We keep hearing the same thing from our dealers. Growers, nurseries and inspection firms want a bare battery-driven rubber-tracked chassis with a flat deck, so they can put their own sprayer, box or instruments on it and drive it by radio. We'd build about 200 a year, and dealers do the fitting-out and repairs, so it has to come apart with ordinary hand tools. It must carry 300 kg, with a footprint as small as 200 x 200 mm and its centre up to 300 mm above the deck. Tell us where on the deck that centre must stay. I want at least 1,150 x 750 mm of flat deck, no higher than 450 mm, with at least four threaded fixing points so nobody drills it.

It has to pass 1 m gates, so keep it under 1,000 mm wide over everything, and under 1,650 mm long for trailers. Empty mass 250 kg at most. Fully loaded it should do at least 2.5 km/h, spin on the spot on soil, and climb, descend and park on 15 degree banks up to 50 m long. Mean ground pressure below 25 kPa, and at least 60 mm clear under the belly. It's a 48 V machine and should run two hours at an average draw of 700 W. Expect rain, mud and 40 C summers. Someone standing at either side needs an emergency stop within reach, to ISO 13850, and losing the radio must stop it too. A dead one must still be towable.

We're a normal small-vehicle shop: welding, machining, sheet and tube work, painting and assembly. Around us are foundries, forges, plastics and rubber moulders, gear cutters, platers and heat treaters, plus the usual catalogue suppliers.

**Design reasoning**

**Turning on soil sets the drive**

I size everything for an empty mass of 210 kg plus the 300 kg payload: 510 kg, or 5.0 kN.

Ground pressure comes first. Two belts 100 mm wide with 870 mm on the ground give 5,000 / (2 x 100 x 870) = 29 kPa, which fails. Belts 150 mm wide give 19 kPa. I choose a stock size, 150 x 60 x 44, with steel cores. Longer contact would lower the pressure further, but a skid-steered vehicle pays for length when it turns.

With track centres 722 mm apart and a friction of 1.0 on soil, each belt needs 5,000 x 870 / (4 x 722) = 1,510 N to turn, plus 250 N of rolling drag. A ten-tooth sprocket has a pitch radius of 95.5 mm, so that is 168 N m. A 15 degree climb asks only 86 N m a side. The spin turn is therefore the peak case.

A 48 V, 800 W motor gives 2.55 N m rated and 6.4 peak at 3,000 rpm. Through 36:1 at 85% that is 78 and 195 N m, and 83 rpm x 0.6 m = 3.0 km/h. A 25:1 box would peak at 136 N m and stall in the turn; 50:1 would manage only 2.2 km/h. Contact of 1,050 mm would need 198 N m, so 870 stays.

**Getting two drives between the belts**

The hull between the belts is 480 mm wide outside. Motors in line with the sprockets don't fit: motor and brake are 192 mm long, so two sets leave under 46 mm a side for a 36:1 reducer. I turn the motors lengthwise on right-angle helical-hypoid gearboxes with hollow outputs.

The sprocket sits high, its axis at 193 mm. On the ground its axis would be at about 117 mm, and the gearbox, 68 mm in radius, would hang through a hull floor at 75. The shaft would also carry vehicle weight. Raised, it sees 2.04 kN of drive pull and about 1 kN of belt preload, 98.5 mm outboard of the flange bearing's middle: 300 N m, or 113 MPa of bending in a 30 mm shaft and about 130 with the torque. It steps down to 25 mm in the gearbox, so I use 42CrMo4 with a ground R1.5 fillet there, gas-nitrided.

Gearbox and flange bearing must share an axis. A 6 mm plate inside the wall and a 12 mm doubler outside it are welded to the loose side wall, and one 80 H7 register is bored through both. The finished hull would be awkward to bore; the wall alone lies flat on the mill.

**Running gear that takes stones**

At 3 km/h I leave out springs. Each side has an idler, four bottom rollers and two carriers, all with the same pair of 120 mm wheels straddling the belt's horns. That makes 28 wheels a vehicle and 5,600 a year, enough for a gravity die in A356. The casting asks for 3 degrees of draft and similar walls: 5 mm rim, 6 mm web. Two sealed 6004 bearings press into one turned bore against circlips, on a fixed 20 mm axle.

The wheels hang on a frame of two 5 mm S355 plates, 30.4 mm apart. If the idler alone lands on a kerb with half the gross weight, fully extended, the moment ahead of the front carrier post is 2.5 kN x 289 mm = 723 N m. Two sections of 56 x 5 take it at a nominal 138 MPa; the corner at the post is estimated at 207, to be tested. Two 50 x 50 x 2.5 tubes run right through the hull to carry the frames. With a whole side on one tube, 2.5 kN x 121 mm gives about 45 MPa at the hull wall. Dowels locate each frame and eight M12 bolts hold it.

An M16 screw tensions the idler: 15 mm remains for stretch and 35 mm for slackening the belt. A recoil spring would forgive a trapped stone, but needs length in the frame. Instead, polyethylene shoes between the rollers, 5 mm above the belt, stop it being pushed into the frame.

**One tub, one lid**

An open ladder frame would need separate dry boxes for battery, controller and wiring. A folded and welded 2 mm hull does both jobs. At 200 a year, laser cutting, folding and sawn tube suit it; press tools would not earn their keep.

The deck is 2.5 mm S355 on 30 x 30 x 1.5 tube, 1,300 x 890 mm. Its two inner rails stand on the hull's outward flanges through steel strips close to the walls, so the load goes down the walls and the foam only seals. Twelve M6 screws from below and the stop stations' two plugs release the whole deck. Battery and equipment plate then lift out, and so do the gearmotors once their shafts are drawn. Fuses are under a hatch. Closed-end threaded inserts keep water out of the tubes, and six are left open for payloads.

Battery leads are 16 mm2. Motor, sensor and brake leads run in clips along the hull walls, clear of the battery. Each stop station stands on an 8 mm plate, screwed through the deck into the side rail, and its lead is tied up under the rails. The two stop stations, the receiver's stop contacts and a radio loss all act through a two-channel safety relay. Spring-applied brakes on the motor shafts then drop. A tow socket takes 24 V from outside and lifts only the brakes.

Assembly runs: bore the walls, weld and coat the hull, fit the wall fittings, gearmotors, shafts and sprockets, then the track frames. The belts go over retracted idlers. Electrics, battery and guards follow, then deck and hatch.

**What it meets, and where it is thin**

- Payload, 300 kg: met by calculation, with its centre on the centre line and between 150 and 300 mm toward the hatch end. A 200 mm square footprint must stop at 200 mm, or it stands partly on the hatch. A label for the zone is still to be drawn. Deck plate stress is estimated at 165 MPa on a 200 mm square, to be tested. On a bank one rib may carry it all: 1.5 kN x 190 mm = 285 N m, about 195 MPa in S235. That leaves little for bumps, so a thicker rib wall has to be worked out.
- Flat deck: met, 844 x 1,277 mm between the edge screws' heads and 754 wide between the stop stations, for 1,150 x 750 asked. The hatch cover within it is 4.5 mm thick with countersunk screws, so it lies level; a 2 mm cover would lie 2.5 mm low, with button heads 0.8 mm proud. The cover carries no load.
- Deck height: met, 400 mm, 406 over screw heads, of 450 allowed.
- Fixing points: met, six M6 where four would do.
- Width: met, 906 mm over the guard screws, under 1,000. Length: met, 1,383 mm with the idlers fully out, under 1,650.
- Empty mass: about 213 kg by volumes and catalogue masses, against 250; to be weighed. The 3 kg above the 210 I size for are 0.6% of the gross.
- Speed: met, 3.0 km/h at rated motor speed, over 2.5.
- Spin turn on soil: 168 of 195 N m; met by calculation, to be tested.
- 15 degree banks: the climb needs 86 N m against 78 rated, so it is for short runs; 50 m takes a minute. Parking needs 62 N m a side and the brake holds 3.5 x 36 = 126. Descending returns about 560 W, which a 500 W resistor should take for some three minutes when the battery is full. Met by calculation with the hatch end downhill, to be tested hot.
- Ground pressure: met, 19 kPa, below 25. Belly clearance: met, 75 mm, above 60; the guards outside the belts come down to 53.
- Two hours at 700 W: met by calculation with a 40 Ah pack of 19 kg, 48 x 40 x 0.8 / 700 = 2.2 hours when aged; to be tested. A 30 Ah pack would hold 1,440 Wh, or 2.06 hours, only when new and run flat, with nothing spare for cold or age.
- 48 V: met by battery, controller and motors.
- Rain, mud and heat: gaskets, drains and a membrane vent are there, but I claim no IP rating. How warm the closed hull gets at 40 C, with the drives' losses inside, has yet to be calculated. To be tested.
- Emergency stop within reach from either side: met for reach. A station stands at mid-length on each long edge of the deck, at most 650 mm along from anyone beside it; 890 - 2 x 68 = 754 mm stays free. Beyond the drive-end rail they would be out of reach from beside the hatch end, and would meet a wall first. The heads are 500 mm above the ground, 100 mm below the least height that ISO 13850 recommends, so the plates under the stations must become risers 100 mm taller. ISO 13850 is to be assessed, and the stop on radio loss is to be tested.
- Towing: the brakes lift if someone brings 24 V, but the tow must turn the motors through 36:1, and that pull isn't known yet. The model also lacks towing eyes; they must be added, tied to the cross tubes. To be tested.
- Hand tools: met for wheels, belts, drives and electrics; wheel bearings need a press, and the deck sheet is bonded to its frame. Wheels with bearings and whole decks are sold as spares. 200 a year: the processes suit it.

Some weak spots remain. The deck overhangs the last roller by 408 mm, so about 125 kg on its very end tips the empty vehicle. Two bought 2 t axle stands must therefore come with each vehicle; its parts list lacks them so far. Set on firm ground under the drive-end rail, 367 mm up, where the two inner rails meet it, they prop it for loading. The whole payload on that end puts about 1.5 kN on each. Their heads must be flat and at most 60 mm across, because the stop leads cross under the inner rails 42 mm further in and must not be crushed. Loaded at mid-deck, with the centre of mass about 0.5 m up and 0.24 m inside the last roller, it tips at 26 degrees. The load must always sit at least 150 mm toward the hatch end, and on banks that end must point downhill. With gear losses and belt drag, dropping brakes pull 2 x 126 / (0.85 x 95.5) + 0.5 = 3.6 kN. Drive end first, 5.0 x cos 15 x 0.24 / 0.5 = 2.3 kN starts a tip (3.2 with the load moved); hatch end first it takes 5.0 x cos 15 x 0.45 / 0.5 = 4.3 kN, even with the load at 300 mm. So a stop while driving drive end first can lift the hatch end. Before release a weaker brake must be chosen: parking needs only 62 of its 126 N m.

A third of the gross weight sideways on one wheel puts 1.65 kN x 60 / 25 = 4.0 kN on a bearing rated 5.0 kN static. With 2.5 kN of weight on the same wheel it would reach 5.3, past the rating. This stays open: the wheels need a larger bearing, such as a 6204 at about 6.5 kN, and a hub to suit. The shaft's step is estimated at 368 MPa with its notch, and a plain one has a fatigue limit near 390. A break cuts that belt off from its brake, so the fillet is nitrided, which lifts the limit at a notch by some 30%: 390 x 1.3 = 507 MPa. It still goes on the endurance rig first.

design.py (build123d, millimetres) builds the pieces and their assembly, and ends with product, the parts list, where each made piece names the folder of its shop programs. Its other words: bodies: what moves as one, the first standing still; joins: how the copies of a body hold; joints: a tree, each at 0 in the pose drawn; stops: copies that meet at the end of a range; couples: gears, screws, belts and cables; rolls: how it runs on the floor; cables: drawn only; order: each copy with the way it comes from, and how far; show: about six seconds of the product at work; along: threaded on before the wire is fixed; carries: the load of its use; yearly: how many are made in a year; spec: the ratings, loads, sizes and flows of such a product; drives: what moves each axis; tools: tool points with their payload; tolerances: datums, sizes and fits that matter, by piece. Part 1 of 4:

FILE: design.py
"""Rubber tracked vehicle chassis. x runs across it, +y to the drive end, z up from the floor."""
import math

from build123d import *


SIDES = (-1, 1)  # left, right
UP = (Align.CENTER, Align.CENTER, Align.MIN)
DOWN = (Align.CENTER, Align.CENTER, Align.MAX)
CLEAR = {3: 3.4, 4: 4.5, 6: 6.6, 8: 9, 10: 11, 12: 13.5}  # clearance holes, by thread
PITCH = {3: 0.5, 4: 0.7, 5: 0.8, 6: 1, 8: 1.25, 10: 1.5, 12: 1.75, 16: 2}
LOOSE_M6 = 7.5  # where a welded frame places the thread
FLAT_HEAD_D = 13.4  # countersunk M6 screws, in the hatch cover and under the stop stations
LEAD_IN = 0.5
EDGE_BREAK = 0.3  # on the cut edges that a hand meets
VENT_D = 4  # in every tube that welding shuts

# Deck
DECK_L, DECK_W, DECK_T, DECK_TOP = 1300, 890, 2.5, 400
RAIL, RAIL_WALL, RAIL_R = 30, 1.5, 3  # square tube
RAIL_TOP = DECK_TOP - DECK_T
RAIL_Z = RAIL_TOP - RAIL / 2
SIDE_RAIL_X, END_RAIL_Y = 427, 632
RIM_X = 255  # the two rails that lie on the hull's flanges
BOND_GAP, BOND_W = 4, 10  # these rails lie so much under the plate, which a bead of PU adhesive bonds and seals to them
RIM_TOP = RAIL_TOP - BOND_GAP
RIM_Z = RIM_TOP - RAIL / 2
DECK_RIB_Y = (-275, -80, 115, 305)
WING_RIB_Y = DECK_RIB_Y[::2]
RIM_SCREW_Y = (-580, -360, -140, 80, 290, 490)  # from below: with these out, the whole deck lifts off
PLUG_HEAD, PLUG_DEEP = 4, 13
SIDE_SCREW_Y, SIDE_FIXING_Y, END_SCREW_X = (-586, -350, -245), (73, 489), 240
DECK_SCREWS = [(s * SIDE_RAIL_X, y) for s in SIDES for y in SIDE_SCREW_Y] + [(s * END_SCREW_X, END_RAIL_Y) for s in SIDES]
DECK_FIXINGS = [(s * SIDE_RAIL_X, y) for s in SIDES for y in SIDE_FIXING_Y] + [(s * END_SCREW_X, -END_RAIL_Y) for s in SIDES]  # left open for the payload
HATCH_Y, HATCH_W, HATCH_L, HATCH_GAP = -447, 286, 276, 1
HATCH_SCREWS = [(a * 119, b * 119) for a in SIDES for b in SIDES]
LEDGE_T, LEDGE_OPENING = 2, (266, 256, 85)  # level with the rim rails; width, length, corner radius
NUT_HEAD_D, NUT_HEAD_T = 13, 1.5  # hatch cover and deck are screwed down on their nuts' heads, which stop the foam's squeeze
RETAINER_D, RETAINER_T = 11, 0.5  # keep the hatch screws in the cover: undone, they stand up and are its grips
HATCH_GASKET_T, RIM_GASKET_W, RIM_GASKET_T = 3, 20, 2.4
STRIP_W, STRIP_T, STRIP_GAP = 6, NUT_HEAD_T, 1  # under each rim rail's inner web: it sets the deck's load down on the hull's wall
STRIP_X = RIM_X - (RAIL - STRIP_W) / 2
RIM_GASKET_X = STRIP_X + STRIP_GAP + (STRIP_W + RIM_GASKET_W) / 2
COVER_T = 4.5  # brings the cover level with the deck
COVER_TOP = RIM_TOP + NUT_HEAD_T + RETAINER_T + COVER_T

# Hull
HULL_W, FLOOR_Z = 480, 75
HULL_T, HULL_LIP, HULL_LIP_FRONT = 2, 34, 10  # the flange is narrow under the end rail
HULL_TOP = RIM_TOP - RAIL - NUT_HEAD_T
HULL_IN = HULL_W / 2 - HULL_T
PANEL_Y, NOSE = -DECK_L / 2, 130  # the nose slopes at 45 degrees
BACK_Y, TAIL = 505, 105  # the tail lies inside the tracks' outline, so that they meet a kerb first
DRAIN_D, DRAIN_Y = 6, (-505, 385)  # at both ends of the floor
TAPE_T, RIM_PAD_T = 1.5, 8  # foam in the gap of 1 behind the panel, and under the end rail
PANEL_Z = 309
GAUGE_X, GAUGE_CUT = -90, (45, 21)
CHARGE_D, CHARGE_SCREW_X = 22, 19.5
SWITCH_X, SWITCH_CUT = 88, (21, 10)
FITTING_Z, STUD_HOLE = 230, 12.5  # the row of fittings in the drive-end wall; all but the isolator have an M12 stud
AERIAL_X, STOP_SOCKET_X, TOW_X, BREATHER_X = -110, 65, 105, 150
FITTINGS_X = (AERIAL_X, -STOP_SOCKET_X, STOP_SOCKET_X, TOW_X, BREATHER_X)
ISOLATOR_HOLE, ISOLATOR_SCREWS = 52, [(a * 28, b * 28) for a in SIDES for b in SIDES]
RESISTOR_Z, RESISTOR_STUD_X, RESISTOR_STUD_L, RESISTOR_NUT_H = 298, 158, 20, 5  # the braking resistor hangs on this wall
RESISTOR_GAP = 8  # air behind it keeps its heat from the wall, its fittings and a hand at the isolator
RESISTOR_DEEP = HULL_T + RESISTOR_GAP
CROSS, CROSS_WALL, CROSS_R, CROSS_Z = 50, 2.5, 5, 115  # cross members
FLANGE_W, FLANGE_H, FLANGE_T = 60, 104, 10
FLANGE_BOLTS = [(a * 16, b * 38) for a in SIDES for b in SIDES]
DOWEL_D, DOWEL_L, DOWEL_HOLE, DOWEL_SLOT = 12, 30, 11.97, 18  # a track frame hangs on two, in a hole and a slot
CLIP_ROWS = {310: (-200, 40), 346: (-160, 100, 370)}  # cable clips on both walls, to the motors and to the drive end: y by height

# Track, 150 x 60 x 44
TRACK_X, TRACK_W, TRACK_PITCH, TRACK_LINKS = 361, 150, 60, 44
CARCASS_T, LUG_H = 18, 12
CORD_DEPTH = 8  # the pitch line under the running face
TRACK_HOLE = (25, 36)  # across, along
HORN_H = 22

# Wheels and track frames; a size that ends in _U counts from the track's centre line
WHEEL_D = 120
AXLE_Z = CARCASS_T + LUG_H + WHEEL_D / 2
IDLER_Y = -628
ROLLER_PITCH = 190
ROLLER_Y = [-328 + k * ROLLER_PITCH for k in range(4)]
CARRIER_Y, CARRIER_Z = (-318, -8), 233
FIXED_AXLES = [(y, AXLE_Z) for y in ROLLER_Y] + [(y, CARRIER_Z) for y in CARRIER_Y]
CROSS_Y = (ROLLER_Y[0] + ROLLER_PITCH / 2, ROLLER_Y[-1] - ROLLER_PITCH / 2)
BEARING_BORE, BEARING_D, BEARING_W, BEARING_RING = 20, 42, 12, 27  # 6004-2RS
SEAT_D = BEARING_D - 0.02  # the middle of N7: the outer rings turn under load, so they are pressed, and bought with C3 play
SEAT_U, BEARING_GAP = 24, 13  # where the wheel's hub begins; the spacer between its bearings
BEARING_AT = (0, BEARING_W + BEARING_GAP)  # along the wheel's axis, from the hub's back
HUB_L, HUB_D = 2 * BEARING_W + BEARING_GAP, 56
STACK_U = SEAT_U + HUB_L
RIM_FROM, RIM_TO, RIM_T = 3, 35, 5
WEB_FROM, WEB_TO = 20, 26
BEARING_SPACER_D, BEARING_SPACER_BORE = 25, 21  # precision tube 25 x 2
WHEEL_DRAFT, WHEEL_FILLET, WHEEL_EDGE = 3, 3, 1.5
GROOVE_D, GROOVE_W, CIRCLIP_T = 44.5, 1.85, 1.75  # circlip grooves, DIN 472: each bearing is pressed up to a ring
GROOVE_AT = (BEARING_W - GROOVE_W + CIRCLIP_T, BEARING_AT[1] - CIRCLIP_T)
CIRCLIP_AT = (BEARING_W, BEARING_AT[1] - CIRCLIP_T)
AXLE_D, AXLE_END_U, AXLE_HEX = BEARING_BORE - 0.02, 83, 22
AXLE_SHOULDER_U = STACK_U - 1  # short of the bearings' end, so that the nut clamps them
CENTRE_D, CENTRE_DEEP = 4, 3.5  # centre holes
RUN_OUT = 4  # of the M12 thread, under the washer
PLATE_GAP, PLATE_T = 30.4, 5
PLATE_U = PLATE_GAP / 2 + PLATE_T
BEAM_H, BEAM_FRONT, NOSE_RISE, NOSE_END = 56, -579, 10, -440  # the beam is deeper along the slots
POST_SLOT, BEAM_SLOT = (80, 28), (100, 22)
SLEEVE_BODY, SLEEVE_SPIGOT, SLEEVE_NOSE, SLEEVE_STEP_U = 33, 30, 26, 22
SPACER_BODY, SPACER_BORE = 20, 13
CUT_PLAY = 0.3  # of a turned spigot or a bolt in a laser-cut hole
CROSS_HALF = TRACK_X - PLATE_U - FLANGE_T

# Tensioner
SLIDE_W, SLIDE_H, SLIDE_NOSE, SLIDE_TAIL = 30, 40, 22, 172  # nose and tail from the idler's axis
SLIDE_BOLTS = (82, 158)
SLIDE_OUT, SLIDE_IN = 15, 35  # travel left each way
IDLER_SLEEVE_HOLE = 25
SLIDE_LIGHTENING = (42, 120)  # two more holes of that size
GUIDE_Y, GUIDE_PLAY = -480, 0.2  # under the slide
GUIDE_Z = AXLE_Z - SLIDE_H / 2 - GUIDE_PLAY - PLATE_T
BLOCK_T = 15  # lug and bracket
TENSION_Z, TENSION_L, TENSION_HOLE, TENSION_RIM = 148, 140, 17.5, 18  # M16 rod; the metal above its axis
LUG_Y, BRACKET_Y = -493, -395  # their faces toward the idler
LUG_DOWN, BRACKET_DOWN = TENSION_Z - AXLE_Z - SLIDE_H / 2, 78

# Skid shoes between the rollers and between the horns: a stone lifts the track 5 onto them, and the horns stay 5 under the frame
SHOE_L, SHOE_W, SHOE_H, SHOE_RAMP = 160, 20, 30, (12, 6)
SHOE_Y = (GUIDE_Y, *[y + ROLLER_PITCH / 2 for y in ROLLER_Y[:-1]])
SHOE_SCREW_Y, SHOE_HOLE, SHOE_BORE, SHOE_GRIP, SKID_PAD_L = 60, 7, 13, 14, 30

# Drive
DRIVE_Y, DRIVE_Z = 412, 193
TEETH, SPROCKET_T = 10, 20
PITCH_R = TEETH * TRACK_PITCH / (2 * math.pi)
ROOT_R = PITCH_R - CORD_DEPTH
SEAT_R = round(ROOT_R - 0.1, 1)  # where the track's cores lie between the teeth
TIP_R, TOOTH_FOOT, TOOTH_TIP = 105, 30, 12
PILOT_D, SPROCKET_BOLT_R, SPROCKET_BOLTS = 48, 34, 5
LIGHTENING_W, LIGHTENING_R, LIGHTENING_ARC = 30, 61, 28
DRIVE_HUB_L, DRIVE_HUB_BACK, DRIVE_FLANGE_D, DRIVE_FLANGE_T = 50, 10, 88, 10
DRIVE_HUB_X = TRACK_X - SPROCKET_T / 2 - DRIVE_FLANGE_T - DRIVE_HUB_BACK
SHAFT_D, SHAFT_NECK, SHAFT_PLAY, COLLAR_D, COLLAR_W = 30, 25, 0.01, 36, 8  # both seats lie in h6
NECK_FILLET, STEP_LEAD_IN = 1.5, 0.3  # at the step between these seats; the fillet lies in the chamfer of the gearbox's bore
KEY_W, KEY_H, KEY_SUNK, KEY_OVER, HUB_KEY_L, GEARBOX_KEY_L = 8, 7, 4, 3.3, 40, 70  # DIN 6885
END_WASHER_D, END_WASHER_T = 40, 6
MOUNT_T, MOUNT_FRONT, MOUNT_TOP, MOUNT_LOW = 6, -122, 60, -78  # gearbox plate, from the drive axis; it fills the hull's corner
TIE_AT = (-100, -55)  # from the drive axis
DOUBLER_D, DOUBLER_T, DOUBLER_NOTCH, SHAFT_HOLE = 136, 12, 15, 81
REGISTER_D = 80  # H7, bored in line once doubler and gearbox plate are welded to the loose side wall: it centres bearing and gearbox
GASKET_T = 0.5  # under the flange bearing, hard enough to clamp
GEARBOX_FACE, GEARBOX_END, GEARBOX_R, GEARBOX_SCREW_R = 53, 56, 68, 47.5  # size 063
GEARBOX_OFFSET, GEARBOX_REACH, GEARBOX_THREAD, RATIO = 55, 125, 20, 36  # a helical stage, then the hypoid pair
CROWN_D, CROWN_W, INPUT_L = 112, 24, 90
GEARBOX_X = HULL_IN - MOUNT_T - GEARBOX_FACE
GEARBOX_SCREWS = [(GEARBOX_SCREW_R, 0), (0, GEARBOX_SCREW_R), (-GEARBOX_SCREW_R, 0), (0, -GEARBOX_SCREW_R)]
SHAFT_X = GEARBOX_X - GEARBOX_END + 1  # both ends stop 1 short, so that the end washers clamp
SHAFT_L = DRIVE_HUB_X + DRIVE_HUB_L - 1 - SHAFT_X
SHAFT_STEP, SHAFT_COLLAR = GEARBOX_X + GEARBOX_END - SHAFT_X, DRIVE_HUB_X - SHAFT_X
SHAFT_KEYS = [(GEARBOX_X - SHAFT_X, GEARBOX_KEY_L, SHAFT_NECK), (SHAFT_COLLAR + DRIVE_HUB_L / 2, HUB_KEY_L, SHAFT_D)]  # middle, length, shaft
SHAFT_DRILL, SHAFT_TAP, SHAFT_CENTRE = 29, 23, 11  # depths of the M10 holes, and their 60 degree mouths
MOTOR_D, MOTOR_L, MOTOR_FLANGE_T, MOTOR_PILOT, MOTOR_SHAFT = 86, 150, 10, 60, 14
MOTOR_SCREWS = [(a * 35, b * 35) for a in SIDES for b in SIDES]
MOTOR_Y, MOTOR_Z = DRIVE_Y - GEARBOX_REACH, DRIVE_Z + GEARBOX_OFFSET
MOTOR_SOCKETS, MOTOR_SOCKET_AT = (54, 70), 62  # phases and Hall sensors: above the axis, behind the flange
BRAKE_D, BRAKE_L, BRAKE_FLANGE, BRAKE_DISC, BRAKE_PLATE, BRAKE_HUB, BRAKE_LEADS_AT = 87, 42.3, 6, 6, 5, 24, 25
BRAKE_GAP = 0.2  # each side of the disc, with the coil on
BRAKE_SCREWS = [(36 * math.cos(math.radians(a)), 36 * math.sin(math.radians(a))) for a in (90, 210, 330)]
UCF_D, UCF_FLANGE, UCF_SPIGOT, UCF_HUB, UCF_MIDDLE, UCF_BALL, UCF_RING = 125, 8, 8, 23, 10, 62, 39.7  # UCFC206
UCF_OUTER_W, UCF_INNER_W, UCF_SHORT = 19, 38.1, 15.9
UCF_BOLTS = [(a * 50 / math.sqrt(2), b * 50 / math.sqrt(2)) for a in SIDES for b in SIDES]  # on a circle of 100
UCF_X = HULL_W / 2 + DOUBLER_T + GASKET_T

# Side guards, in the vehicle's y and z
GUARD_X, GUARD_T, GUARD_LIP = 447, 2.5, 15  # 8.5 clear of the track, which floats 2.5
GUARD_LOW, GUARD_HIGH = 60, 260  # where the lips' bends begin
GUARD_NOSE, GUARD_NOSE_R, GUARD_NOSE_HOLE = (-558, 126), 66, 50
GUARD_TAIL_R, GUARD_TAIL_HOLE = 72, 32
GUARD_SHOULDER_Y, GUARD_EAR_Y, GUARD_HEEL = -367, 250, (268, 53)
WINDOW_Y, WINDOW_W, WINDOW_H = -386, 52, 90
CHEVRON_Y, CHEVRON_Z, CHEVRON_ARM, CHEVRON_W = (-437, -260, -181, -95, 4, 93, 183), 153, 46, 15
SLIT_Y, SLIT_Z, SLIT_RUN, SLIT_RISE, SLIT_H, SLIT_PITCH, SLITS = 234, 95, 96, 56, 6, 28, 4

# Stop stations, heads up, at the middle of the deck's long edges, each on a plate that is screwed to the side rail
STOP_BOX, STOP_BASE_H, STOP_BOX_H, STOP_WALL, STOP_SCREWS = 68, 27, 53, 2.5, ((-27, -20), (27, 20))
STOP_PLATE_T = 8  # the box's screws end in it, above the deck
STOP_X, STOP_Y, STOP_Z = (DECK_W - STOP_BOX) / 2, 0, DECK_TOP + STOP_PLATE_T
STOP_RISE, STOP_TRAVEL = 39, 5
STOP_MOUNT_Y = (STOP_Y - 10, STOP_Y + 10)
STOP_MOUNTS = [(s * SIDE_RAIL_X, y) for s in SIDES for y in STOP_MOUNT_Y]
STOP_ENTRY_X, STOP_PLATE_ENTRY, STOP_DECK_ENTRY = -12, 29, 23  # the gland in the box's floor, and the holes that it passes
LEAD_HOLE, LEAD_TIE_Y, LEAD_TURN_Y = 6.5, (100, 250, 400, 550), 590  # push-in ties hold the leads under the side rails, and under the rim rails where they turn in

# Battery and electrics
BATTERY_W, BATTERY_L, BATTERY_H, BATTERY_Y = 400, 240, 175, -45
TRAY_T, TRAY_LIP, TRAY_PLAY, TRAY_RIM = 2, 25, 3, 30
PAD_W, PAD_T, PAD_GIVES = 25, 6, 2  # the straps press the pack into its pads with about 570 N
TRAY_Z = FLOOR_Z + HULL_T + RAIL  # on two ribs, which stiffen the floor and keep a dent from the pack
PAD_Z = TRAY_Z + TRAY_T
BATTERY_Z = PAD_Z + PAD_T - PAD_GIVES
BATTERY_POSTS = {"plus": (-130, -95, 14), "minus": (50, -95, 14)}  # x, y and height above its lid
STRAP_X, STRAP_W, STRAP_T, STRAP_SCREW_Y, STRAP_END = 90, 25, 2.5, 148, 12
RIVET_HOLE, RIVET_HEAD, RIVET_L, RIVET_THREAD = 9, 10.6, 23, (8.5, 19)  # closed-end rivet nuts M6
CLINCH_HOLE, CLINCH_D, CLINCH_H = 5.4, 7.9, 2  # clinch nuts M4
STANDOFF_D, STANDOFF_L, STUD_D = 4.2, 10, 5
BEARER_Y, BEARER_Z, BEARER_SCREW_X = (-550, -270), 165, 185
SHELF_W, SHELF_L, SHELF_T, SHELF_Y = 400, 310, 3, sum(BEARER_Y) / 2  # equipment plate
SHELF_TOP = BEARER_Z + RAIL / 2 + SHELF_T
FOOT_T = 4  # of every device on the plate, where its screws pass
DEVICES = {  # place on the plate; screws and terminals (x, y, height) from there
    "Motor controller": ((35, -345), [(a * 103, b * 50) for a in SIDES for b in SIDES],
                         {"plus": (-80, -45, 57), "minus": (45, -45, 57), "brakes": (-20, -45, 55), "radio": (20, -45, 55), "logic": (65, -45, 55), "enable": (80, -45, 55),
                          "phases -1": (-80, 40, 57), "phases 1": (80, 40, 57), "hall -1": (-55, 20, 55), "hall 1": (58, 20, 55)}),
    "Main fuse": ((-100, -443), [(0, -48), (0, 48)], {"in": (0, 28, 34), "out": (0, -28, 34)}),
    "Contactor": ((-110, -525), [(-31, 0), (31, 0)], {"in": (-4, 12, 68), "out": (-4, -12, 68), "coil": (14, 6, 64), "mirror": (14, -6, 64)}),
    "Precharge resistor": ((-32, -525), [(-21, 0), (21, 0)], {"in": (9, 0, 22), "out": (-9, 0, 22)}),
    **{f"{name} fuse": ((x, -460), [(0, -28), (0, 28)], {"in": (0, 14, 24), "out": (0, -14, 24)}) for name, x in (("Charge", -70), ("Control", -50), ("Chopper", -30))},
    "Brake chopper": ((-165, -452), [(0, -43), (0, 43)], {"plus": (12, 2, 38), "minus": (12, 22, 38), "resistor": (-14, 0, 38)}),
    "Safety relay": ((-140, -341), [(0, -50), (0, 50)],
                     {"supply": (12, -36, 38), "feed": (12, -18, 38), "stop 1": (12, 0, 38), "board": (12, 18, 38), "enable": (12, 36, 38),
                      "precharge": (-12, -36, 38), "mirror": (-12, -18, 38), "radio": (-12, 0, 38), "stop -1": (-12, 18, 38)}),
    "Converter": ((140, -460), [(0, -44), (0, 44)], {"in": (12, -24, 40), "out": (-12, 20, 40)}),
    "Receiver": ((50, -525), [(-32, 0), (32, 0)], {"supply": (-18, 0, 28), "stop": (-6, 0, 28), "channels": (6, 0, 28), "aerial": (18, 0, 28)}),
}
DEVICE_SCREWS = [(x + a, y + b) for (x, y), screws, _ in DEVICES.values() for a, b in screws]
BOARD_AT, BOARD_W, BOARD_L, BOARD_T, BOARD_R, BOARD_HOLE = (35, -465), 100, 70, 1.6, 3, 3.2
BOARD_Z = SHELF_TOP - SHELF_T + STANDOFF_L
BOARD_SCREWS = [(a * 45, b * 30) for a in SIDES for b in SIDES]
BOARD_PLUGS = {"brake -1": (-30, 27), "command": (-10, 27), "brake 1": (10, 27), "stop": (30, 27), "coil": (-30, -27), "radio": (0, -27), "supply": (30, -27),
               "tow": (-41, -4)}


# ---------------------------------------------------------------- shared geometry

def polar(centre, r, angle):
    return centre[0] + r * math.cos(angle), centre[1] + r * math.sin(angle)


def tangent_angle(a, ra, b, rb):
    """Direction of the outward normal of the line from circle a to circle b, going round anticlockwise."""
    return math.atan2(b[1] - a[1], b[0] - a[0]) - math.acos((ra - rb) / math.dist(a, b))


def turned(profile):
    """A solid about z from a list of (radius, z)."""
    with BuildPart() as part:
        with BuildSketch(Plane.XZ):
            Polygon(*profile, align=None)
        revolve(axis=Axis.Z)
    return part.part


def flat_piece(sketch, t):
    with BuildPart() as part:
        extrude(sketch, amount=t, dir=(0, 0, 1))
    return part.part


def lipped(web, t, lips):
    """A sheet with lips folded up at an inner radius of one thickness. A lip: middle of the bend's start, turn from +y, length, height."""
    with BuildPart() as part:
        extrude(web, amount=t, dir=(0, 0, 1))
        for at, turn, length, height in lips:
            with BuildSketch(Plane(Pos(*at) * Rot(0, 0, turn) * Location(Plane.YZ))):
                with BuildLine():
                    RadiusArc((0, 0), (2 * t, 2 * t), -2 * t)
                    Polyline((2 * t, 2 * t), (2 * t, height), (t, height), (t, 2 * t))
                    RadiusArc((t, 2 * t), (0, t), t)
                    Line((0, t), (0, 0))
                make_face()
            extrude(amount=length / 2, both=True)
    return part.part


def folded(line, t, width):
    """A strip across x that follows a line of (y, z) in the middle of its thickness."""
    with BuildPart() as part:
        with BuildLine(Plane.YZ) as path:
            FilletPolyline(*line, radius=1.5 * t)
        way = Vector(0, *line[1]) - Vector(0, *line[0])
        with BuildSketch(Plane((0, *line[0]), x_dir=(1, 0, 0), z_dir=way)):
            Rectangle(width, t)
        sweep(path=path.line)
    return part.part


def cut_edges(sheet, t):
    """Where the narrow cut faces of a sheet of that thickness meet its two sides."""
    sides = [edge for face in sheet.faces() if face.area > t * sum(e.length for e in face.edges()) / 2 for edge in face.edges()]
    return ShapeList(edge for edge in sides if sides.count(edge) == 1)


def square_tube(length, top=(), bottom=(), side=RAIL, wall=RAIL_WALL, r=RAIL_R):
    """A tube along x, with holes (x, diameter) in its top and bottom walls."""
    with BuildPart() as tube:
        with BuildSketch(Plane.YZ):
            RectangleRounded(side, side, r)
            RectangleRounded(side - 2 * wall, side - 2 * wall, r - wall, mode=Mode.SUBTRACT)
        extrude(amount=length / 2, both=True)
        for holes, way in ((top, UP), (bottom, DOWN)):
            for x, d in holes:
                with Locations((x, 0)):
                    Cylinder(d / 2, side, align=way, mode=Mode.SUBTRACT)
        for x in [x for x, d in top if d == RIVET_HOLE]:
            with Locations((x, 0, side / 2)):
                CounterSinkHole(RIVET_HOLE / 2, RIVET_HEAD / 2, wall, counter_sink_angle=90)
    return tube.part


# ---------------------------------------------------------------- hull

def hull_line(inset):
    """The hull's profile in y and z, set in from its outside."""
    c = inset * math.tan(math.radians(22.5))
    return [(PANEL_Y + inset, RAIL_TOP), (PANEL_Y + inset, FLOOR_Z + NOSE + c), (PANEL_Y + NOSE + c, FLOOR_Z + inset),
            (BACK_Y - TAIL - c, FLOOR_Z + inset), (BACK_Y - inset, FLOOR_Z + TAIL + c), (BACK_Y - inset, HULL_TOP)]


def panel_cutouts():
    with BuildSketch() as cuts:
        with Locations((GAUGE_X, PANEL_Z)):
            Rectangle(*GAUGE_CUT)
        with Locations((0, PANEL_Z)):
            Circle(CHARGE_D / 2)
            with GridLocations(2 * CHARGE_SCREW_X, 0, 2, 1):
                Circle(CLEAR[3] / 2)
        with Locations((SWITCH_X, PANEL_Z)):
            Rectangle(*SWITCH_CUT)
    return cuts.sketch


def back_cutouts():
    with BuildSketch() as cuts:
        with Locations((0, FITTING_Z)):
            Circle(ISOLATOR_HOLE / 2)
            with Locations(*ISOLATOR_SCREWS):
                Circle(CLINCH_HOLE / 2)
        with Locations(*[(x, FITTING_Z) for x in FITTINGS_X]):
            Circle(STUD_HOLE / 2)
        with Locations(*[(s * RESISTOR_STUD_X, RESISTOR_Z) for s in SIDES]):
            Circle(STUD_D / 2)
    return cuts.sketch


def drain_holes():
    with BuildSketch() as cuts:
        with Locations(*[(0, y) for y in DRAIN_Y]):
            Circle(DRAIN_D / 2)
    return cuts.sketch


def make_hull_wrap():
    with BuildPart() as wrap:
        add(folded(hull_line(HULL_T / 2), HULL_T, HULL_W))
        chamfer(cut_edges(wrap.part, HULL_T), EDGE_BREAK)
        for cuts, y in ((panel_cutouts(), PANEL_Y), (back_cutouts(), BACK_Y)):
            extrude(Plane.XZ.offset(-y) * cuts, amount=2 * HULL_T, both=True, mode=Mode.SUBTRACT)
        extrude(Plane.XY.offset(FLOOR_Z) * drain_holes(), amount=HULL_T, mode=Mode.SUBTRACT)
    return wrap.part


HULL_BEND_Z = HULL_TOP - 2 * HULL_T
HULL_SIDE_LIPS = [(((PANEL_Y + BACK_Y) / 2, HULL_BEND_Z), 0, BACK_Y - PANEL_Y - 2 * HULL_T, HULL_LIP)]
CLIP_REACH = 19  # from a clip's stud up to its eye
WALL_CLIPS = [(y, z) for z, row in CLIP_ROWS.items() for y in row]


def hull_side_web():
    inside = hull_line(HULL_T)
    with BuildSketch() as web:
        Polygon((inside[0][0], HULL_BEND_Z), *inside[1:-1], (inside[-1][0], HULL_BEND_Z), align=None)
        fillet(web.vertices().filter_by_position(Axis.Y, FLOOR_Z, FLOOR_Z + NOSE + HULL_T), 4)
        with Locations(*[(y, CROSS_Z + CUT_PLAY) for y in CROSS_Y]):  # the tubes lie on the lower edge
            RectangleRounded(CROSS + 2 * CUT_PLAY, CROSS + 2 * CUT_PLAY, CROSS_R, mode=Mode.SUBTRACT)
        with Locations((DRIVE_Y, DRIVE_Z)):
            Circle(SHAFT_HOLE / 2, mode=Mode.SUBTRACT)
            with Locations(*GEARBOX_SCREWS):
                Circle(CLEAR[8] / 2, mode=Mode.SUBTRACT)
        with Locations(*[(y, z - CLIP_REACH) for y, z in WALL_CLIPS]):
            Circle(STUD_D / 2, mode=Mode.SUBTRACT)
    return web.sketch


def hull_flange_cutouts():
    """In y, and outward from the wall's inner face."""
    with BuildSketch() as cuts:
        with Locations(*[(y, RIM_X - HULL_IN) for y in RIM_SCREW_Y]):
            Circle(LOOSE_M6 / 2)
        with Locations((LEDGE_FROM, HULL_LIP_FRONT)):
            Rectangle(2 * RAIL, HULL_LIP, align=(Align.MAX, Align.MIN))
    return cuts.sketch


def make_right_hull_side():
    """Its flange is folded outward, under the deck's rim rail."""
    with BuildPart() as side:
        add(lipped(hull_side_web(), HULL_T, HULL_SIDE_LIPS))
        extrude(Plane.XZ.offset(-HULL_TOP) * hull_flange_cutouts(), amount=HULL_T, mode=Mode.SUBTRACT)
    return side.part


def make_left_hull_side():
    with BuildPart() as side:
        mirror(make_right_hull_side(), about=Plane.YZ)
    return side.part


FLOOR_RIB_Y = sum(CROSS_Y) / 2
TUBES = {  # length, holes in the top, holes in the bottom
    "Cross member": (2 * CROSS_HALF, [], [(0, VENT_D)]),
    "Floor rib": (CROSS_Y[1] - CROSS_Y[0] - CROSS, [(BATTERY_Y + s * STRAP_SCREW_Y - FLOOR_RIB_Y, RIVET_HOLE) for s in SIDES], []),
    "Drive tie": (2 * (HULL_IN - MOUNT_T), [], [(0, VENT_D)]),
    "Rim tie": (2 * HULL_IN, [], [(0, VENT_D)]),
    "Plate bearer": (2 * HULL_IN, [(s * BEARER_SCREW_X, RIVET_HOLE) for s in SIDES], []),
    "End rail": (2 * SIDE_RAIL_X + RAIL - 2 * PLUG_HEAD, [(s * END_SCREW_X, RIVET_HOLE) for s in SIDES], []),
    "Side rail": (2 * END_RAIL_Y - RAIL, [(y, RIVET_HOLE) for y in SIDE_SCREW_Y + SIDE_FIXING_Y + STOP_MOUNT_Y], [(y, LEAD_HOLE) for y in LEAD_TIE_Y]),
    "Rim rail": (2 * END_RAIL_Y - RAIL, [], [(y, RIVET_HOLE) for y in RIM_SCREW_Y] + [(LEAD_TURN_Y, LEAD_HOLE)]),
    "Deck rib": (2 * RIM_X - RAIL, [], [(0, VENT_D)]),
    "Wing rib": (SIDE_RAIL_X - RIM_X - RAIL, [], [(0, VENT_D)]),
}


def make_cross_member():
    return square_tube(*TUBES["Cross member"], CROSS, CROSS_WALL, CROSS_R)


def make_floor_rib():
    return square_tube(*TUBES["Floor rib"])


def make_rim_tie():
    return square_tube(*TUBES["Rim tie"])


def make_drive_tie():
    return square_tube(*TUBES["Drive tie"])


def make_plate_bearer():
    return square_tube(*TUBES["Plate bearer"])


def cross_flange_blank():
    with BuildSketch() as blank:
        RectangleRounded(FLANGE_W, FLANGE_H, 8)
    return blank.sketch


def make_cross_flange():
    with BuildPart() as flange:
        extrude(cross_flange_blank(), amount=FLANGE_T)
        with Locations(*FLANGE_BOLTS):
            Hole(12 / 2)  # M12
        Hole(DOWEL_HOLE / 2)
    return flange.part


def gearbox_plate_blank(bore):
    back_y, back_z = hull_line(HULL_T)[-2]
    back, knee = back_y - DRIVE_Y, back_z - DRIVE_Z
    with BuildSketch() as blank:
        Polygon((MOUNT_FRONT, MOUNT_LOW), (back - knee + MOUNT_LOW, MOUNT_LOW), (back, knee), (back, MOUNT_TOP), (-MOUNT_TOP, MOUNT_TOP),
                (MOUNT_FRONT, TIE_AT[1] + RAIL), align=None)
        fillet(blank.vertices(), 10)
        Circle(bore / 2, mode=Mode.SUBTRACT)
        with Locations(*GEARBOX_SCREWS):
            Circle(CLEAR[8] / 2, mode=Mode.SUBTRACT)
    return blank.sketch


def make_gearbox_plate():
    return flat_piece(gearbox_plate_blank(REGISTER_D), MOUNT_T)


def bearing_doubler_blank(bore):
    with BuildSketch() as blank:
        Circle(DOUBLER_D / 2)
        Circle(bore / 2, mode=Mode.SUBTRACT)
        for turn in (0, 90):  # room for the gearbox screws' heads
            SlotCenterToCenter(2 * GEARBOX_SCREW_R, DOUBLER_NOTCH, rotation=turn, mode=Mode.SUBTRACT)
    return blank.sketch


def make_bearing_doubler():
    with BuildPart() as doubler:
        extrude(bearing_doubler_blank(REGISTER_D), amount=DOUBLER_T)
        with Locations((0, 0, DOUBLER_T)):
            CounterSinkHole(REGISTER_D / 2, REGISTER_D / 2 + LEAD_IN, counter_sink_angle=90)
        with Locations(*UCF_BOLTS):
            Hole(10 / 2)  # M10, for the UCFC206
    return doubler.part


def make_bearing_gasket():
    with BuildPart() as gasket:
        with BuildSketch():
            Circle(UCF_D / 2)
            Circle(SHAFT_HOLE / 2, mode=Mode.SUBTRACT)
            with Locations(*UCF_BOLTS):
                Circle(CLEAR[10] / 2, mode=Mode.SUBTRACT)
        extrude(amount=GASKET_T)
    return gasket.part


TRAY_W, TRAY_L = BATTERY_W + 2 * TRAY_PLAY - 2 * TRAY_T, BATTERY_L + 2 * TRAY_PLAY - 2 * TRAY_T  # between the bends
TRAY_LIPS = [((0, TRAY_L / 2), 0, TRAY_W - 20, TRAY_LIP), ((0, -TRAY_L / 2), 180, TRAY_W - 20, TRAY_LIP),
             ((-TRAY_W / 2, 0), 90, TRAY_L - 20, TRAY_LIP), ((TRAY_W / 2, 0), -90, TRAY_L - 20, TRAY_LIP)]


def battery_tray_web():
    with BuildSketch() as web:
        Rectangle(TRAY_W, TRAY_L)
        chamfer(web.vertices(), 10)
        RectangleRounded(TRAY_W - 2 * TRAY_RIM, TRAY_L - 2 * TRAY_RIM, 20, mode=Mode.SUBTRACT)
    return web.sketch


def make_battery_tray():
    return lipped(battery_tray_web(), TRAY_T, TRAY_LIPS)


def make_battery_pad():
    with BuildPart() as pad:
        Box(BATTERY_W - 2 * TRAY_RIM, PAD_W, PAD_T, align=UP)
    return pad.part


def strap_line():
    leg, top = TRAY_L / 2 + 2 * TRAY_T + 1.5 * STRAP_T, BATTERY_Z + BATTERY_H - TRAY_Z + STRAP_T / 2
    half = [(leg, top), (leg, STRAP_T / 2), (STRAP_SCREW_Y + STRAP_END, STRAP_T / 2)]
    return [(-y, z) for y, z in half[::-1]] + half


def make_battery_strap():
    with BuildPart() as strap:
        add(folded(strap_line(), STRAP_T, STRAP_W))
        with GridLocations(0, 2 * STRAP_SCREW_Y, 1, 2):
            Hole(LOOSE_M6 / 2)
    return strap.part


# ---------------------------------------------------------------- deck

BACK_RIB_Y = BACK_Y - HULL_T - RAIL / 2  # level with the rim rails, over the hull's rim tie
LEDGE_FROM, LEDGE_TO = -END_RAIL_Y + RAIL / 2, WING_RIB_Y[0] - RAIL / 2
STRIP_FROM, STRIP_TO = LEDGE_FROM + RIM_GASKET_W + STRIP_GAP, BACK_RIB_Y - RIM_GASKET_W / 2 - STRIP_GAP
STRIP_L = STRIP_TO - STRIP_FROM


def make_end_rail():
    return square_tube(*TUBES["End rail"])


def make_side_rail():
    with BuildPart() as rail:
        add(square_tube(*TUBES["Side rail"]))
        ends = rail.edges().group_by(Axis.X)
        chamfer(ends[0] + ends[-1], EDGE_BREAK)
    return rail.part


def make_rim_rail():
    return square_tube(*TUBES["Rim rail"])


def make_rim_strip():
    with BuildPart() as strip:
        Box(STRIP_L, STRIP_W, STRIP_T)
    return strip.part


def make_deck_rib():
    return square_tube(*TUBES["Deck rib"])


def make_wing_rib():
    return square_tube(*TUBES["Wing rib"])


def make_hatch_ledge():
    with BuildPart() as ledge:
        with BuildSketch():
            with Locations((0, (LEDGE_FROM + LEDGE_TO) / 2 - HATCH_Y)):
                Rectangle(2 * RIM_X - RAIL + 0.3, LEDGE_TO - LEDGE_FROM)  # into the rails' round corners
            RectangleRounded(*LEDGE_OPENING, mode=Mode.SUBTRACT)
            with Locations(*HATCH_SCREWS):
                Circle(RIVET_HOLE / 2, mode=Mode.SUBTRACT)
        extrude(amount=LEDGE_T)
    return ledge.part


def hatch_outline():
    with BuildSketch() as outline:
        RectangleRounded(HATCH_W - 2 * HATCH_GAP, HATCH_L - 2 * HATCH_GAP, 2)
        with Locations(*HATCH_SCREWS):
            Circle(CLEAR[6] / 2, mode=Mode.SUBTRACT)
    return outline.sketch


def make_hatch_cover():
    with BuildPart() as cover:
        add(flat_piece(hatch_outline(), COVER_T))
        with Locations(*[(x, y, COVER_T) for x, y in HATCH_SCREWS]):
            CounterSinkHole(CLEAR[6] / 2, FLAT_HEAD_D / 2, counter_sink_angle=90)
    return cover.part


def make_hatch_gasket():
    with BuildPart() as gasket:
        with BuildSketch():
            add(hatch_outline())
            RectangleRounded(*LEDGE_OPENING, mode=Mode.SUBTRACT)
            with Locations(*HATCH_SCREWS):
                Circle(NUT_HEAD_D / 2 + 0.25, mode=Mode.SUBTRACT)
        extrude(amount=HATCH_GASKET_T)
    return gasket.part


def deck_outline():
    with BuildSketch() as outline:
        RectangleRounded(DECK_W, DECK_L, 3)
        with Locations((0, HATCH_Y)):
            RectangleRounded(HATCH_W, HATCH_L, 2, mode=Mode.SUBTRACT)
        with Locations(*DECK_FIXINGS):
            Circle(LOOSE_M6 / 2, mode=Mode.SUBTRACT)
    return outline.sketch


def make_deck_plate():
    with BuildPart() as deck:
        extrude(deck_outline(), amount=DECK_T)
        chamfer(cut_edges(deck.part, DECK_T), EDGE_BREAK)
        with Locations(*DECK_SCREWS, *STOP_MOUNTS):
            Hole(LOOSE_M6 / 2)
        with Locations(*[(s * (STOP_X + STOP_ENTRY_X), STOP_Y) for s in SIDES]):
            Hole(STOP_DECK_ENTRY / 2)
    return deck.part


def make_deck_bead():
    """One loop, on the rim and behind the hatch: rain in the hatch's recess runs out over the ledge's front strip."""
    out = HATCH_GAP + BOND_W
    front, behind, beside = HATCH_Y - HATCH_L / 2 - out, HATCH_Y + HATCH_L / 2 + out, HATCH_W / 2 + out
    half = [(beside, behind), (beside, front), (RIM_X, front), (RIM_X, BACK_RIB_Y)]
    with BuildSketch() as line:
        Polygon(*half, *[(-x, y) for x, y in half[::-1]], align=None)
        fillet(line.vertices(), BOND_W)
    with BuildPart() as bead:
        with BuildSketch():
            add(offset(line.sketch, BOND_W / 2, mode=Mode.PRIVATE))
            add(offset(line.sketch, -BOND_W / 2, mode=Mode.PRIVATE), mode=Mode.SUBTRACT)
        extrude(amount=BOND_GAP)
    return bead.part


def make_rim_gasket():
    """Along both flanges, outside the strips, and across the rim tie; its ends turn in to the sealing pads."""
    with BuildPart() as gasket:
        with BuildSketch():
            with Locations((0, LEDGE_FROM)):
                for grow, mode in ((RIM_GASKET_W / 2, Mode.ADD), (-RIM_GASKET_W / 2, Mode.SUBTRACT)):
                    Rectangle(2 * (RIM_GASKET_X + grow), BACK_RIB_Y + grow - LEDGE_FROM, align=(Align.CENTER, Align.MIN), mode=mode)
            with Locations(*[(s * RIM_X, LEDGE_FROM) for s in SIDES]):
                Rectangle(RAIL - 2 * RAIL_R, RIM_GASKET_W, align=(Align.CENTER, Align.MIN))
            with Locations(*[(s * RIM_X, y) for s in SIDES for y in RIM_SCREW_Y]):
                Circle(NUT_HEAD_D / 2 + 0.25, mode=Mode.SUBTRACT)
        extrude(amount=RIM_GASKET_T)
    return gasket.part


def make_panel_tape():
    with BuildPart() as tape:
        Box(HULL_W, RAIL, TAPE_T, align=UP)
    return tape.part


def make_rim_pad():
    with BuildPart() as pad:
        Box(RAIL, RAIL, RIM_PAD_T, align=DOWN)
    return pad.part


def make_stop_plate():
    """Under a stop station, with the side rail toward +x."""
    with BuildPart() as plate:
        with BuildSketch():
            RectangleRounded(STOP_BOX, STOP_BOX, 5)
            with Locations((STOP_ENTRY_X, 0)):
                Circle(STOP_PLATE_ENTRY / 2, mode=Mode.SUBTRACT)
        extrude(amount=STOP_PLATE_T)
        with Locations(*STOP_SCREWS):
            Hole(4 / 2)  # M4
        with Locations(*[(SIDE_RAIL_X - STOP_X, y - STOP_Y, STOP_PLATE_T) for y in STOP_MOUNT_Y]):
            CounterSinkHole(CLEAR[6] / 2, FLAT_HEAD_D / 2, counter_sink_angle=90)
    return plate.part


def make_tube_plug():
    inside = RAIL - 2 * RAIL_WALL + 0.08
    with BuildPart() as plug:
        with BuildSketch():
            RectangleRounded(RAIL, RAIL, RAIL_R)
        extrude(amount=PLUG_HEAD)
        fillet(plug.edges().group_by(Axis.Z)[-1], 1.5)
        with BuildSketch():
            RectangleRounded(inside, inside, RAIL_R - RAIL_WALL)
            Rectangle(inside - 5, inside - 5, mode=Mode.SUBTRACT)
        extrude(amount=-PLUG_DEEP)
    return plug.part


# ---------------------------------------------------------------- side guards

GUARD_LIPS = [(((GUARD_SHOULDER_Y + DRIVE_Y) / 2, GUARD_HIGH), 0, DRIVE_Y - GUARD_SHOULDER_Y, GUARD_LIP),
              (((GUARD_NOSE[0] + GUARD_EAR_Y) / 2, GUARD_LOW), 180, GUARD_EAR_Y - GUARD_NOSE[0], GUARD_LIP)]


def guard_web():
    tail, shoulder = (DRIVE_Y, DRIVE_Z), (GUARD_SHOULDER_Y, GUARD_HIGH)
    tail_start = polar(tail, GUARD_TAIL_R, tangent_angle(GUARD_HEEL, 0, tail, GUARD_TAIL_R))
    tail_end = polar(tail, GUARD_TAIL_R, math.asin((GUARD_HIGH - DRIVE_Z) / GUARD_TAIL_R))
    nose_start = polar(GUARD_NOSE, GUARD_NOSE_R, tangent_angle(shoulder, 0, GUARD_NOSE, GUARD_NOSE_R))
    nose_end, relief = (GUARD_NOSE[0], GUARD_LOW), 1.5 * GUARD_T
    with BuildSketch() as web:
        with BuildLine():
            Polyline(nose_end, (GUARD_EAR_Y, GUARD_LOW), (GUARD_EAR_Y, GUARD_LOW + GUARD_T), (GUARD_EAR_Y + relief, GUARD_LOW + GUARD_T),
                     (GUARD_EAR_Y + relief, GUARD_HEEL[1]), GUARD_HEEL, tail_start)
            ThreePointArc(tail_start, polar(tail, GUARD_TAIL_R, 0), tail_end)
            Polyline(tail_end, shoulder, nose_start)
            ThreePointArc(nose_start, polar(GUARD_NOSE, GUARD_NOSE_R, math.pi), nose_end)
        make_face()
        with Locations(GUARD_NOSE):
            Circle(GUARD_NOSE_HOLE / 2, mode=Mode.SUBTRACT)
        with Locations(tail):
            Circle(GUARD_TAIL_HOLE / 2, mode=Mode.SUBTRACT)
        with Locations((WINDOW_Y, CHEVRON_Z)):  # a spanner reaches the tension nut here
            Rectangle(WINDOW_W, WINDOW_H, mode=Mode.SUBTRACT)
        with Locations(*[(y, CHEVRON_Z) for y in CHEVRON_Y]):
            arm, w = CHEVRON_ARM, CHEVRON_W
            Polygon((0, 0), (-arm, arm), (-arm - w, arm), (-w, 0), (-arm - w, -arm), (-arm, -arm), align=None, mode=Mode.SUBTRACT)
        with Locations(*[(SLIT_Y, SLIT_Z + k * SLIT_PITCH) for k in range(SLITS)]):
            Polygon((0, 0), (SLIT_RUN, SLIT_RISE), (SLIT_RUN, SLIT_RISE + SLIT_H), (0, SLIT_H), align=None, mode=Mode.SUBTRACT)
    return web.sketch


def make_left_guard():
    with BuildPart() as guard:
        add(lipped(guard_web(), GUARD_T, GUARD_LIPS))
        chamfer(cut_edges(guard.part, GUARD_T).filter_by(Plane.XY), EDGE_BREAK)
        with Locations(*FIXED_AXLES):
            Hole(LOOSE_M6 / 2)
    return guard.part


def make_right_guard():
    with BuildPart() as guard:
        mirror(make_left_guard(), about=Plane.YZ)
    return guard.part


# ---------------------------------------------------------------- track frame and tensioner

def make_frame_plate():
    r, (front, rear), (first, second) = BEAM_H / 2, CROSS_Y, CARRIER_Y
    low, high, pad, wide = AXLE_Z - r, AXLE_Z + r, CROSS_Z + FLANGE_H / 2 + 4, FLANGE_W / 2 + 4
    foot, slope = r + 8, 20
    with BuildPart() as plate:
        with BuildSketch() as outline:
            Polygon((BEAM_FRONT, low), (ROLLER_Y[-1], low), (ROLLER_Y[-1], high), (rear + wide + slope, high), (rear + wide, pad), (rear - wide, pad),
                    (rear - wide - slope, high), (second + foot, high), (second + r, CARRIER_Z), (second - r, CARRIER_Z), (second - foot, high),
                    (front + wide + slope, high), (front + wide, pad), (first + r + 4, pad), (first + r, CARRIER_Z), (first - r, CARRIER_Z),
                    (first - foot, high), (NOSE_END + slope, high), (NOSE_END, high + NOSE_RISE), (BEAM_FRONT, high + NOSE_RISE), align=None)
            corners = [v for v in outline.vertices() if v.X < ROLLER_Y[-1] - 1 and v.Y < CARRIER_Z - 1]
            root = min(corners, key=lambda v: math.dist((v.X, v.Y), (first - foot, high)))  # where the idler's load bends the beam most
            fillet([v for v in corners if v != root], 8)
            fillet(outline.vertices().sort_by_distance(root)[0], 24)
            with Locations(*FIXED_AXLES[3:]):
                Circle(r)
            with Locations(*FIXED_AXLES):
                Circle((SLEEVE_SPIGOT + CUT_PLAY) / 2, mode=Mode.SUBTRACT)
            with Locations(*[(y + a, CROSS_Z + b) for y in CROSS_Y for a, b in FLANGE_BOLTS]):
                Circle(CLEAR[12] / 2, mode=Mode.SUBTRACT)
            with Locations(*[(IDLER_Y + y + (SLIDE_IN - SLIDE_OUT) / 2, AXLE_Z) for y in SLIDE_BOLTS]):  # their ends stop the slide's bolts
                SlotOverall(SLIDE_IN + SLIDE_OUT + 10, 10 + 2 * CUT_PLAY, mode=Mode.SUBTRACT)
            with Locations((rear, CROSS_Z)):
                Circle((DOWEL_D + CUT_PLAY) / 2, mode=Mode.SUBTRACT)
            with Locations((front, CROSS_Z)):
                SlotOverall(DOWEL_SLOT, DOWEL_D + CUT_PLAY, mode=Mode.SUBTRACT)
            with Locations(*[(y, (AXLE_Z + CARRIER_Z) / 2) for y in CARRIER_Y]):
                SlotOverall(*POST_SLOT, rotation=90, mode=Mode.SUBTRACT)
            with Locations(((front + rear) / 2, AXLE_Z)):
                SlotOverall(*BEAM_SLOT, mode=Mode.SUBTRACT)
        extrude(amount=PLATE_T)
    return plate.part


def stepped_sleeve(bore, steps):
    """A sleeve that is the same from both ends: steps of (diameter, half length), from the middle outward."""
    with BuildPart() as sleeve:
        for d, half in steps:
            Cylinder(d / 2, 2 * half)
        Hole(bore / 2)
        rims = sleeve.edges().filter_by(GeomType.CIRCLE).group_by(Axis.Z)
        chamfer(rims[0] + rims[-1], LEAD_IN)
    return sleeve.part


AXLE_SLEEVE = [(SLEEVE_BODY, PLATE_GAP / 2), (SLEEVE_SPIGOT, SLEEVE_STEP_U), (SLEEVE_NOSE, SEAT_U)]
FRAME_SPACER = [(SPACER_BODY, PLATE_GAP / 2)]
IDLER_SLEEVE = [(IDLER_SLEEVE_HOLE - 0.1, SEAT_U)]


def make_axle_sleeve():
    return stepped_sleeve(BEARING_BORE, AXLE_SLEEVE)


def make_frame_spacer():
    return stepped_sleeve(SPACER_BORE, FRAME_SPACER)


def make_idler_sleeve():
    return stepped_sleeve(BEARING_BORE, IDLER_SLEEVE)


def make_slide_guide():
    with BuildPart() as guide:
        Box(PLATE_GAP, SHOE_L, PLATE_T, align=UP)
        with GridLocations(0, 2 * SHOE_SCREW_Y, 1, 2):
            Hole(6 / 2)  # M6, for the first skid shoe
    return guide.part


def make_skid_pad():
    with BuildPart() as pad:
        Box(PLATE_GAP, SKID_PAD_L, PLATE_T, align=UP)
        Hole(6 / 2)  # M6
    return pad.part


def make_skid_shoe():
    """Its running face is z = 0."""
    half, (run, rise) = SHOE_L / 2, SHOE_RAMP
    with BuildPart() as shoe:
        with BuildSketch(Plane.YZ):
            Polygon((run - half, 0), (half - run, 0), (half, rise), (half, SHOE_H), (-half, SHOE_H), (-half, rise), align=None)
        extrude(amount=SHOE_W / 2, both=True)
        with Locations(*[Pos(0, s * SHOE_SCREW_Y) * Rot(180, 0, 0) for s in SIDES]):
            CounterBoreHole(SHOE_HOLE / 2, SHOE_BORE / 2, SHOE_H - SHOE_GRIP)
    return shoe.part

def eye_plate(width, down):
    """An upright plate with the tension rod's axis at its origin."""
    with BuildSketch() as blank:
        with Locations((0, -down)):
            Rectangle(width, down + TENSION_RIM, align=(Align.CENTER, Align.MIN))
        fillet(blank.vertices().group_by(Axis.Y)[-1], 8)
    return blank.sketch


def make_tension_bracket():
    with BuildPart() as bracket:
        extrude(eye_plate(PLATE_GAP, BRACKET_DOWN), amount=BLOCK_T)
        Hole(TENSION_HOLE / 2)
    return bracket.part


SLIDE_HOLES = [(x, IDLER_SLEEVE_HOLE) for x in (0, *SLIDE_LIGHTENING)] + [(x, 10.2) for x in SLIDE_BOLTS]


def make_idler_slide():
    with BuildPart() as slide:
        with Locations(((SLIDE_TAIL - SLIDE_NOSE) / 2, 0)):
            Box(SLIDE_TAIL + SLIDE_NOSE, SLIDE_H, SLIDE_W)
        for x, d in SLIDE_HOLES:
            with Locations((x, 0)):
                Hole(d / 2)
    return slide.part


def make_slide_lug():
    with BuildPart() as lug:
        extrude(eye_plate(SLIDE_W, LUG_DOWN), amount=BLOCK_T)
        Hole(16 / 2)  # M16
    return lug.part


# ---------------------------------------------------------------- wheels and axles

def wheel_casting(stock=0):
    """The wheel before it is bored, with stock on the tread, the rim's faces and the hub's back."""
    lean, rim, hub = math.tan(math.radians(WHEEL_DRAFT)), WHEEL_D / 2 - RIM_T, HUB_D / 2
    rim_back, rim_face = RIM_FROM - stock, RIM_TO + stock
    tread_draft = (rim_face - rim_back) * lean if stock else 0
    with BuildPart() as wheel:
        with BuildSketch(Plane.XZ) as section:
            Polygon((0, -stock), (hub - stock * lean, -stock), (hub + WEB_FROM * lean, WEB_FROM),
                    (rim - (WEB_FROM - RIM_FROM) * lean, WEB_FROM), (rim + stock * lean, rim_back), (WHEEL_D / 2 + stock, rim_back),
                    (WHEEL_D / 2 + stock + tread_draft, rim_face), (rim + stock * lean, rim_face),
                    (rim - (RIM_TO - WEB_TO) * lean, WEB_TO), (hub + (HUB_L - WEB_TO) * lean, WEB_TO), (hub, HUB_L), (0, HUB_L), align=None)
            fillet([v for v in section.sketch_local.vertices() if v.Y > WEB_FROM - 0.1 and 0 < v.X < rim - 0.1], WHEEL_FILLET)
        revolve(axis=Axis.Z)
    return wheel.part


def make_track_wheel():
    with BuildPart() as wheel:
        add(wheel_casting())
        chamfer(wheel.edges().filter_by(GeomType.CIRCLE).group_by(SortBy.RADIUS)[-1], WHEEL_EDGE)
        with Locations(Pos(0, 0, HUB_L), Rot(180, 0, 0)):
            CounterSinkHole(SEAT_D / 2, SEAT_D / 2 + LEAD_IN, counter_sink_angle=90)  # one seat for two 6004 bearings
        with Locations(*[(0, 0, z) for z in GROOVE_AT]):
            Cylinder(GROOVE_D / 2, GROOVE_W, align=UP, mode=Mode.SUBTRACT)
    return wheel.part


def make_bearing_spacer():
    with BuildPart() as spacer:
        Cylinder(BEARING_SPACER_D / 2, BEARING_GAP, align=UP)
        Hole(BEARING_SPACER_BORE / 2)
    return spacer.part


def threaded_end(way):
    """Profile (radius, z) of an axle's M12 end, from the bearing seat to the tip."""
    r, u = AXLE_D / 2, AXLE_SHOULDER_U
    return [(a, way * b) for a, b in ((r, u - LEAD_IN), (r - LEAD_IN, u), (6, u), (6, AXLE_END_U - 1.2), (4.8, AXLE_END_U),
                                      (CENTRE_D / 2, AXLE_END_U), (0, AXLE_END_U - CENTRE_DEEP))]


AXLE_HEAD_U = GUARD_X - GUARD_T - TRACK_X
AXLE_DRILL, AXLE_TAP = 18, 14  # depths of the M6 hole for the guard


def make_roller_axle():
    with BuildPart() as axle:
        add(turned([(0, STACK_U), (AXLE_D / 2, STACK_U), *threaded_end(-1)]))
        with BuildSketch(Plane.XY.offset(STACK_U)):  # the head is also the guard's standoff
            RegularPolygon(AXLE_HEX / 2, 6, major_radius=False)
        extrude(amount=AXLE_HEAD_U - STACK_U)
        with Locations((0, 0, AXLE_HEAD_U)):
            Hole(6 / 2, AXLE_TAP)  # M6
            Hole(5 / 2, AXLE_DRILL)
    return axle.part


def make_idler_axle():
    return turned(threaded_end(1)[::-1] + threaded_end(-1))


def make_bearing_inner_ring():
    with BuildPart() as ring:
        Cylinder(BEARING_RING / 2, BEARING_W, align=UP)
        Hole(BEARING_BORE / 2)
        chamfer(ring.edges().filter_by(GeomType.CIRCLE).group_by(SortBy.RADIUS)[0], 0.6)
    return ring.part


def make_bearing_outer_ring():
    with BuildPart() as ring:
        Cylinder(BEARING_D / 2, BEARING_W, align=UP)
        chamfer(ring.edges().filter_by(GeomType.CIRCLE), 0.6)
        Hole(BEARING_RING / 2 + 0.05)
        with Locations((0, 0, 0), (0, 0, BEARING_W)):
            Cylinder(18, 0.6, mode=Mode.SUBTRACT)  # the seals lie a little deep
    return ring.part


def make_circlip():
    outer, wide, lug, gap, eye = GROOVE_D / 2, 4.1, 5.9, 7.1, 2.5
    with BuildPart() as ring:
        with BuildSketch():
            Circle(outer)
            with Locations((0, -0.2 * wide)):
                Circle(outer - 0.8 * wide, mode=Mode.SUBTRACT)
            with Locations((0, -outer)):
                Rectangle(gap + 4 * eye, 2 * lug + 2)
            Circle(outer, mode=Mode.INTERSECT)
            Rectangle(gap, 2 * outer, align=(Align.CENTER, Align.MAX), mode=Mode.SUBTRACT)
            with Locations(*[(s * (gap / 2 + eye), lug - outer - 1.5) for s in SIDES]):
                Circle(eye / 2, mode=Mode.SUBTRACT)
        extrude(amount=CIRCLIP_T)
    return ring.part


# ---------------------------------------------------------------- rubber track

TRACK_WHEELS = [((DRIVE_Y, DRIVE_Z), ROOT_R), *[((y, CARRIER_Z), WHEEL_D / 2) for y in CARRIER_Y[::-1]],
                ((IDLER_Y, AXLE_Z), WHEEL_D / 2), ((ROLLER_Y[-1], AXLE_Z), WHEEL_D / 2)]


def track_wraps():
    """Centre, radius, first angle and sweep of the track's wrap on each wheel that turns it."""
    leave = [tangent_angle(*a, *b) for a, b in zip(TRACK_WHEELS, TRACK_WHEELS[1:] + TRACK_WHEELS[:1])]
    return [(c, r, leave[k - 1], (leave[k] - leave[k - 1]) % math.tau) for k, (c, r) in enumerate(TRACK_WHEELS)]


def track_stations(phase):
    """A frame on the running face at each link, z outward. Phase 0 puts the first on the sprocket's hindmost tooth."""
    wraps, runs = track_wraps(), []
    for (c, r, start, sweep_), (c2, r2, _, _) in zip(wraps, wraps[1:] + wraps[:1]):
        end = start + sweep_
        runs += [(c, r, start, (r + CORD_DEPTH) * sweep_, True), (c, r, end, math.dist(polar(c, r, end), polar(c2, r2, end)), False)]
    loop, frames = sum(run[3] for run in runs), []
    for k in range(TRACK_LINKS):
        s = (-wraps[0][2] % math.tau * PITCH_R + (k + phase) * loop / TRACK_LINKS) % loop
        for c, r, angle, length, bent in runs:
            if s <= length:
                break
            s -= length
        angle += s / (r + CORD_DEPTH) if bent else 0
        y, z = polar(polar(c, r, angle), 0 if bent else s, angle + math.pi / 2)
        frames.append(Location(Plane((0, y, z), x_dir=(1, 0, 0), z_dir=(0, math.cos(angle), math.sin(angle)))))
    return frames


def track_link():
    """Two T-shaped lugs with their sipes, and two guide horns."""
    def tee(inner, neck, edge, head, bar):
        return (inner, -head), (neck, -head), (neck + 7, -bar), (edge, -bar), (edge, bar), (neck + 7, bar), (neck, head), (inner, head)
    top = CARCASS_T + LUG_H
    with BuildPart() as lug:
        for z, outline in ((6, tee(TRACK_HOLE[0] / 2 + 0.5, 31, TRACK_W / 2 - 1, 23, 15)), (top, tee(17, 29, 65, 15, 9))):
            with BuildSketch(Plane.XY.offset(z)):
                Polygon(*outline, align=None)
        loft(ruled=True)
        with Locations(*[(x, 0, top) for x in (41, 47, 53, 59)]):
            Box(1.5, 24, 2, mode=Mode.SUBTRACT)
    with BuildPart() as horn:
        for z, across, along in ((3, 12.5, 30), (-HORN_H, 7, 12)):
            with BuildSketch(Plane.XY.offset(z)):
                with Locations((19, 0)):
                    Rectangle(across, along)
        loft(ruled=True)
    return [Rot(0, 0, turn) * part for part in (lug.part, horn.part) for turn in (0, 180)]
